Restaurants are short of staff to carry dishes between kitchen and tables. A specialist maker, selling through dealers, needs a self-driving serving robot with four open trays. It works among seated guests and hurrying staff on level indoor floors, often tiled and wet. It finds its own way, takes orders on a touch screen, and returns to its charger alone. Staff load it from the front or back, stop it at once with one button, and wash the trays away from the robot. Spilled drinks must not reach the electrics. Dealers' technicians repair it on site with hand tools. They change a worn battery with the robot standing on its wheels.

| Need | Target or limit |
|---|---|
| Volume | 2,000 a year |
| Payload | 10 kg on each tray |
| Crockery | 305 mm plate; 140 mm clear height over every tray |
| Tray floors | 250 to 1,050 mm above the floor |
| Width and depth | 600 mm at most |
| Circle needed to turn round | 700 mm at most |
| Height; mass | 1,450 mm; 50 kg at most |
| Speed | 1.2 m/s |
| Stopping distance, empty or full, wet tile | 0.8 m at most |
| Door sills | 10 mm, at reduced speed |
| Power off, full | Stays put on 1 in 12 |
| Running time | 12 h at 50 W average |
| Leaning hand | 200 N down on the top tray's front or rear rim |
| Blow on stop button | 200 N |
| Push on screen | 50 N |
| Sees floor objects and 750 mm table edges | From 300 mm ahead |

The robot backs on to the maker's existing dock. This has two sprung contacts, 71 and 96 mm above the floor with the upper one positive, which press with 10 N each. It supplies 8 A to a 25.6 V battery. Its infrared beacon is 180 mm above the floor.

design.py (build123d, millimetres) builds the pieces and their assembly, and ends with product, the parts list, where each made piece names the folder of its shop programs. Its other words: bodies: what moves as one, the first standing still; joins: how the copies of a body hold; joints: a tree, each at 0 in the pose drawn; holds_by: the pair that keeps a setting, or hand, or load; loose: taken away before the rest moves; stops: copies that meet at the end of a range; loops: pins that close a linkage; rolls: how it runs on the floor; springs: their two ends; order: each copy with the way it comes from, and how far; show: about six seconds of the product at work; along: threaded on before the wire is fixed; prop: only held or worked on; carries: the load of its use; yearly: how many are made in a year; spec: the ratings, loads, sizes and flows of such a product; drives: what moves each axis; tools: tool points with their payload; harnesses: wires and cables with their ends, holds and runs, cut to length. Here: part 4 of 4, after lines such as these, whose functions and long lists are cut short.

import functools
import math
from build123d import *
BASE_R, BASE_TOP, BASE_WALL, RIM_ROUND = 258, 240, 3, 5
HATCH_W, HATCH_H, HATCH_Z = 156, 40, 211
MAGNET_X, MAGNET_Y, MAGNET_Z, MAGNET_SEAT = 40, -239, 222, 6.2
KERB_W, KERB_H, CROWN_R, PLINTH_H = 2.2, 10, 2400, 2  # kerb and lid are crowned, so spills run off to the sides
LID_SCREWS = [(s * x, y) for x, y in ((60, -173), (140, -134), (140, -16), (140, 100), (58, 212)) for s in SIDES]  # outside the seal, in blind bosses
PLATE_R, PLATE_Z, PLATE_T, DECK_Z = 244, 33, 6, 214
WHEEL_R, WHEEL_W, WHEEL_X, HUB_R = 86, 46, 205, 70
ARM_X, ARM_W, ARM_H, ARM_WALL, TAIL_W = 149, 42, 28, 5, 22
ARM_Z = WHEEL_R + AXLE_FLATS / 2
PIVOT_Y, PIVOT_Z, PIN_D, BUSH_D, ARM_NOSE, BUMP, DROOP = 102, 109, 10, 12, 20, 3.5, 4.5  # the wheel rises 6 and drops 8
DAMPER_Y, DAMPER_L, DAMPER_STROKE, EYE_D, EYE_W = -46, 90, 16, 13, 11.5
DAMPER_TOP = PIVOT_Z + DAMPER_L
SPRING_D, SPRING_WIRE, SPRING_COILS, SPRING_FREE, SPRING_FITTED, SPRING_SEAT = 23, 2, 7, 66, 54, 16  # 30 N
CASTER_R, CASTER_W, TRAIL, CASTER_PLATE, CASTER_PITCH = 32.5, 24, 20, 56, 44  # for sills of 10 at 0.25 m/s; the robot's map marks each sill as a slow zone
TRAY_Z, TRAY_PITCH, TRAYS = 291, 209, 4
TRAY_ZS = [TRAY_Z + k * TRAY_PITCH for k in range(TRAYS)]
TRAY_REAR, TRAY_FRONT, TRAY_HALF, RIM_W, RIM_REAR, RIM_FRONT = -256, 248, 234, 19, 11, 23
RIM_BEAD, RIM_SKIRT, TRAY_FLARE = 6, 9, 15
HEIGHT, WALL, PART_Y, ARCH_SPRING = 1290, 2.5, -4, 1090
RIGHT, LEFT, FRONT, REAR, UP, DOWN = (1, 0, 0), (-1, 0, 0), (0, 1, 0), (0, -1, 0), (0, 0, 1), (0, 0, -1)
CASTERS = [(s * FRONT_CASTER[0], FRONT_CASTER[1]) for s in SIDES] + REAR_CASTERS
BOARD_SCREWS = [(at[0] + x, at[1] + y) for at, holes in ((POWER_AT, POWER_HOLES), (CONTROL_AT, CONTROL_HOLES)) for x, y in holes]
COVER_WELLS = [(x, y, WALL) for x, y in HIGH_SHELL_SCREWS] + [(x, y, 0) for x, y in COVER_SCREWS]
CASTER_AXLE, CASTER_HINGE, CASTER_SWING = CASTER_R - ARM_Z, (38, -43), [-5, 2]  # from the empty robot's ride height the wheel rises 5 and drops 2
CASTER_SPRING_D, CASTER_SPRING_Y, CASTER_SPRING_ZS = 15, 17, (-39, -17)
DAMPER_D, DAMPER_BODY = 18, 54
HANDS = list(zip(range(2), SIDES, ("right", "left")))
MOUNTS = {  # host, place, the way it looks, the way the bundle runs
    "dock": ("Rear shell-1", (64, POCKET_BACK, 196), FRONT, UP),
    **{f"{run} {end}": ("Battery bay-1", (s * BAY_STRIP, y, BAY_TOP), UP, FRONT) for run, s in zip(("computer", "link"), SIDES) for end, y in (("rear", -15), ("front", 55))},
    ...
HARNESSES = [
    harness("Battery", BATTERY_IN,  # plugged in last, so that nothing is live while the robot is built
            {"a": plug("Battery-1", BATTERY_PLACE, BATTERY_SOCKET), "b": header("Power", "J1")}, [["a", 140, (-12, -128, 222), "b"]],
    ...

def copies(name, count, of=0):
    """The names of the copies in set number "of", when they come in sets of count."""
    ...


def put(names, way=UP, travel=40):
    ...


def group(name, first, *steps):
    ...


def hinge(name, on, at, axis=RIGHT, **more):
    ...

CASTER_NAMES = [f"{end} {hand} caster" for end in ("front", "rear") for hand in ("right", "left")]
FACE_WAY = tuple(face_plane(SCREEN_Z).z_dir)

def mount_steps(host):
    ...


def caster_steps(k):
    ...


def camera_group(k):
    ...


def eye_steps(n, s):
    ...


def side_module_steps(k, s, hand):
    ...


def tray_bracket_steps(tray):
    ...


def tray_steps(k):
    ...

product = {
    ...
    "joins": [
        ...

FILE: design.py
        # These stick by adhesive tape
        ["Cover seal-1", "Top cover-1", "glue"],
        ["Lid seal-1", "Service lid-1", "glue"],
        *[[f"Pillar seal-{n}", f"Pillar core-{n}", "glue"] for n in (1, 2)],
        ["Battery pad-1", "Battery bar-1", "glue"],
        *[[f"Pillar light board-{n}", f"Pillar core-{n}", "glue"] for n in (1, 2)],
        *[[f"Tie mount-{k + 1}", host, "glue"] for k, (host, *_) in enumerate(MOUNTS.values())],
        ["Stop ring-1", "Rear panel-1", "glue"],

        *[[name, host, "glue"] for k, host in enumerate(("Rear shell-1", "Hatch-1")) for name in copies("Magnet", 2, k)],
        ["Sensor window-1", "Front shell-1", "glue"],
        ["Head window-1", "Face shell-1", "glue"],
        ["Sky window-1", "Arch-1", "glue"],
        ["Rear lens-1", "Arch-1", "glue"],
        ["Master switch-1", "Rear shell-1", "snap"],
        *[[name, "Top cover-1", "rests"] for name in copies("Pillar cover", 2)],  # hooked round its core, each stands on its kerb and is free to grow upward
        *[[f"Tray mat-{k + 1}", f"Tray-{k + 1}", "rests"] for k in range(TRAYS)],
        ["Plate-1", f"Tray mat-{TRAYS}", "rests"],
    ],
    "joints": [
        *[hinge(f"{hand} rocker", "frame", (s * ARM_X, PIVOT_Y, PIVOT_Z), range=[-BUMP, DROOP]) for _, s, hand in HANDS],
        *[hinge(f"{hand} wheel", f"{hand} rocker", (s * WHEEL_X, 0, WHEEL_R)) for _, s, hand in HANDS],
        *[hinge(f"{hand} damper", "frame", (s * ARM_X, DAMPER_Y, DAMPER_TOP)) for _, s, hand in HANDS],
        *[{"name": f"{hand} damper rod", "type": "slide", "on": f"{hand} damper", "moves": f"{hand} damper rod", "at": (s * ARM_X, DAMPER_Y, DAMPER_TOP - DAMPER_BODY),
           "axis": UP, "range": [-DAMPER_STROKE, DAMPER_STROKE]} for _, s, hand in HANDS],
        *[hinge(name, "frame", (x, y, ARM_Z - 13), UP) for name, (x, y) in zip(CASTER_NAMES, CASTERS)],
        *[hinge(f"{name} arm", name, (x, y + CASTER_HINGE[0], ARM_Z + CASTER_HINGE[1]), range=CASTER_SWING) for name, (x, y) in zip(CASTER_NAMES, CASTERS)],
        *[hinge(f"{name} wheel", f"{name} arm", (x, y - TRAIL, CASTER_R)) for name, (x, y) in zip(CASTER_NAMES, CASTERS)],
        {"name": "hatch", "type": "slide", "on": "frame", "moves": "hatch", "at": (0, MAGNET_Y, HATCH_Z), "axis": REAR, "range": [0, 60],
         "loose": True, "holds_by": ["Magnet-3", "Magnet-1"]},  # it is tipped off its two pairs of magnets before it is drawn away
    ],
    "loops": [{"between": [f"{hand} damper rod", f"{hand} rocker"], "at": (s * ARM_X, DAMPER_Y, PIVOT_Z), "axis": RIGHT} for _, s, hand in HANDS],
    "stops": [{"joint": f"{hand} rocker", "at": at, "between": [f"Rocker-{k + 1}", f"{buffer}-{k + 1}"]}
              for k, _, hand in HANDS for at, buffer in ((-BUMP, "Load buffer"), (DROOP, "Buffer"))],
    "springs": [*[{"copy": f"Spring-{k + 1}", "from": [f"{hand} damper rod", (s * ARM_X, DAMPER_Y, PIVOT_Z + SPRING_SEAT)],
                   "to": [f"{hand} damper", (s * ARM_X, DAMPER_Y, PIVOT_Z + SPRING_SEAT + SPRING_FITTED)]} for k, s, hand in HANDS],
                *[{"copy": f"Caster spring-{k + 1}", "from": [f"{name} arm", (x, y + CASTER_SPRING_Y, ARM_Z + CASTER_SPRING_ZS[0])],
                   "to": [name, (x, y + CASTER_SPRING_Y, ARM_Z + CASTER_SPRING_ZS[1])]} for k, (name, (x, y)) in enumerate(zip(CASTER_NAMES, CASTERS))]],
    # In service the motors brake. Stopped, off or flat, the spring-applied brakes give 93 N: 1.1 m/s2 laden, and they hold on 1 in 12
    "drives": [{"joint": f"{hand} wheel", "by": [f"Hub stator-{k + 1}", f"Hub rotor-{k + 1}"], "rated": 7, "peak": 18, "speed": 800, "brake": True} for k, _, hand in HANDS],
    "rolls": {"along": FRONT, "wheels": [*[[f"{hand} wheel", f"Hub tyre-{k + 1}"] for k, _, hand in HANDS],
                                         *[[f"{name} wheel", f"Caster wheel-{k + 1}"] for k, name in enumerate(CASTER_NAMES)]]},
    "tools": [{"on": f"Tray-{k + 1}", "at": (0, 0, z), "payload_kg": 10} for k, z in enumerate(TRAY_ZS)],
    "carries": [{"on": [name], "newtons": 100} for name in copies("Tray", TRAYS)],
    "spec": {"size": [2 * BASE_R, 2 * BASE_R, HEIGHT], "grams": 39000, "volts": 25.6, "watts": 50, "run_hours": 12,
             "loads": [*[{"on": f"Tray-{TRAYS}", "newtons": 200, "way": DOWN, "at": (0, y, TRAY_ZS[-1] + rim)}  # a hand leans on either edge
                         for y, rim in ((TRAY_FRONT - RIM_BEAD, RIM_FRONT), (TRAY_REAR + RIM_BEAD, RIM_REAR))],
                       {"on": "Stop button-1", "newtons": 200, "way": FRONT}]},
    "harnesses": HARNESSES,
    "order": [
        {"put": ["Bottom plate-1"]},
        put(copies("Chassis post", 4) + copies("Stop post", 2)), put(copies("Post screw", 6), DOWN), put(copies("Buffer", 2)),
        *mount_steps("Bottom plate-1"), put("Low lidar-1"), put(copies("Low lidar screw", 2)),
        *[step for k, _, hand in HANDS for step in (group(f"{hand} bridge", f"Caster bridge-{k + 1}", *caster_steps(k + 2)), put(f"@{hand} bridge", UP, 120))],
        group("front bridge", "Front bridge-1", *caster_steps(0), *caster_steps(1)), put("@front bridge", UP, 120), put(copies("Bridge screw", 12)),
        *[step for hand in HANDS for step in side_module_steps(*hand)],
        camera_group(0), camera_group(1),
        group("bay", "Battery bay-1", put(copies("Board standoff", len(BOARD_SCREWS)), DOWN), put(copies("Computer nut", 4)),
              put(["Power board-1", "Control board-1"]), put(copies("Board screw", len(BOARD_SCREWS))), put("Computer-1", DOWN), put(copies("Computer screw", 4), DOWN),
              put("Fan-1", DOWN), put(copies("Fan screw", 4), DOWN), put("@camera 1", DOWN), put("@camera 2", DOWN), put(copies("Camera bracket screw", 4)),
              *mount_steps("Battery bay-1")),
        put("Battery support-1", DOWN), put(copies("Support screw", 4), DOWN), put("@bay", UP, 200), put(copies("Bay screw", 4)),
        *[group(f"{hand} load buffer", f"Load buffer-{k + 1}", put(f"Buffer nut-{k + 1}"), put(f"Load post-{k + 1}")) for k, _, hand in HANDS],
        group("deck", "Deck-1", put(copies("Pillar core", 2)), put(copies("Pillar screw", 8), DOWN), put("Lidar-1", DOWN), put(copies("Lidar screw", 4)),
              put("Pillar light board-1", LEFT), put("Pillar light board-2", RIGHT), put(copies("Channel grommet", 2), DOWN), *mount_steps("Deck-1"),
              put(copies("Damper clevis", 2), DOWN), put(copies("Clevis screw", 4)),
              put("@right load buffer", DOWN), put("@left load buffer", DOWN), put(copies("Load post screw", 2))),
        put("@deck", UP, 130), put(copies("Deck screw", 4)), *[step for k, s, _ in HANDS for step in eye_steps(2 * k + 2, s)],
        put(copies("Duct grommet", 2), DOWN, 15),
        group("rear shell", "Rear shell-1", put(copies("Insert", 4), FRONT), put(copies("Magnet", 2), REAR), put(copies("Charging strip", 2), FRONT),
              *mount_steps("Rear shell-1"), put(copies("Strip screw", 4), FRONT), put(["Contact carrier-1", "Dock sensor-1"], FRONT),
              put(copies("Carrier screw", 2) + copies("Dock sensor screw", 2), FRONT),
              put(["Master switch-1", "Start button-1", "Charge socket-1"], REAR, 60), put(["Start button nut-1", "Charge socket nut-1"], FRONT)),
        group("front shell", "Front shell-1", put("Sensor window-1", REAR)),
        put("@rear shell", REAR, 270), put("@front shell", FRONT, 270), put(copies("Low shell screw", 6), DOWN),
        put(copies("Pillar lens", 2), UP, 850), put(copies("Pillar seal", 2), UP, 850),
        group("top cover", "Top cover-1", put("Cover seal-1", DOWN), put(copies("Lid insert", len(LID_SCREWS)))),
        put("@top cover", UP, 850), put(copies("High shell screw", 4) + copies("Cover screw", 4)), put(copies("Well plug", len(COVER_WELLS))),
        put(copies("Pillar cover", 2), UP, 850),
        camera_group(2),
        group("mast", "Camera mast-1", put(copies("Mast nut", 2), DOWN)),
        *[group(f"{hand} stay", f"{hand.capitalize()} screen stay-1", put(copies("Stay nut", 2, k), tuple(-Vector(FACE_WAY)), 20)) for k, _, hand in HANDS],
        group("head frame", "Crossbeam-1", put(copies("Clinch nut", 4), DOWN), put(copies("Clinch nut", 10)[4:], REAR), put(copies("Head standoff", 2), FRONT),
              put(copies("Head standoff", 6)[2:], REAR), put(["Rear light board-1", "Stop button-1"], REAR), put(copies("Rear light screw", 2), REAR),
              put("Stop contacts-1", FRONT), put(copies("Speaker", 2), FRONT), put(copies("Speaker screw", 4), FRONT),
              put("@mast"), put("@right stay"), put("@left stay"), put("@camera 3", DOWN), put(copies("Stay screw", 4) + copies("Mast screw", 2)),
              put(copies("Stay screw", 2, 2), FRONT), put("Ceiling camera-1"), put(copies("Ceiling camera screw", 2)), *mount_steps("Crossbeam-1")),
        put(copies("Head riser", 2)), put("@head frame", UP, 60), put(copies("Head screw", 4), UP, 120),
        group("rear panel", "Rear panel-1", put(copies("Head insert", 4), FRONT)),
        put("@rear panel", REAR, 160), put(copies("Head shell screw", 4), FRONT), put("Stop ring-1", REAR),
        group("arch", "Arch-1", put(["Rear lens-1", *copies("Head insert", 2, 2), *copies("Leg insert", 2)], FRONT, 170),
              {"put": ["Sky window-1"], "path": [(0, 0, -10), (0, 60, 0)]}),
        put("@arch", REAR, 170), put(copies("Head shell screw", 2, 2) + copies("Leg screw", 2), FRONT),
        put("Touch panel-1", FACE_WAY, 60), put(copies("Screen screw", 4), FACE_WAY),
        group("face", "Face shell-1", put("Head window-1", REAR, 70)),
        put("@face", FRONT, 80), put(copies("Face screw", 4), FRONT, 60),
        *[step for k in range(1, TRAYS) for step in tray_bracket_steps(k) + tray_steps(k)], *tray_bracket_steps(0),
        {"put": ["Battery-1"], "path": [(0, 0, BASE_TOP + KERB_H + 10 - PLATE_Z), (0, -350, 0)]},  # the way by which it is changed, with the robot on its wheels
        group("battery bar", "Battery bar-1", put("Battery pad-1", DOWN)), put("@battery bar"), put(copies("Bar screw", 2)),
        group("service lid", "Service lid-1", put("Lid seal-1", DOWN)),
        {"put": ["@service lid"], "path": [(0, 0, KERB_H + 2), (0, -500, 0)]}, put(copies("Lid screw", len(LID_SCREWS)), UP, 70), *tray_steps(0),
        group("hatch", "Hatch-1", put(copies("Magnet", 2, 1), FRONT)), put("@hatch", REAR),
        put("Plate-1"),
    ],
    "show": [
        {"light": True, "seconds": 0.3},
        {"move": {"roll": 800}, "seconds": 2.2},
        {"move": {name: 180 for name in CASTER_NAMES}, "seconds": 0.8},
        {"move": {"roll": 0}, "seconds": 2.2},
        {"move": {name: 0 for name in CASTER_NAMES}, "seconds": 0.8},
    ],
}
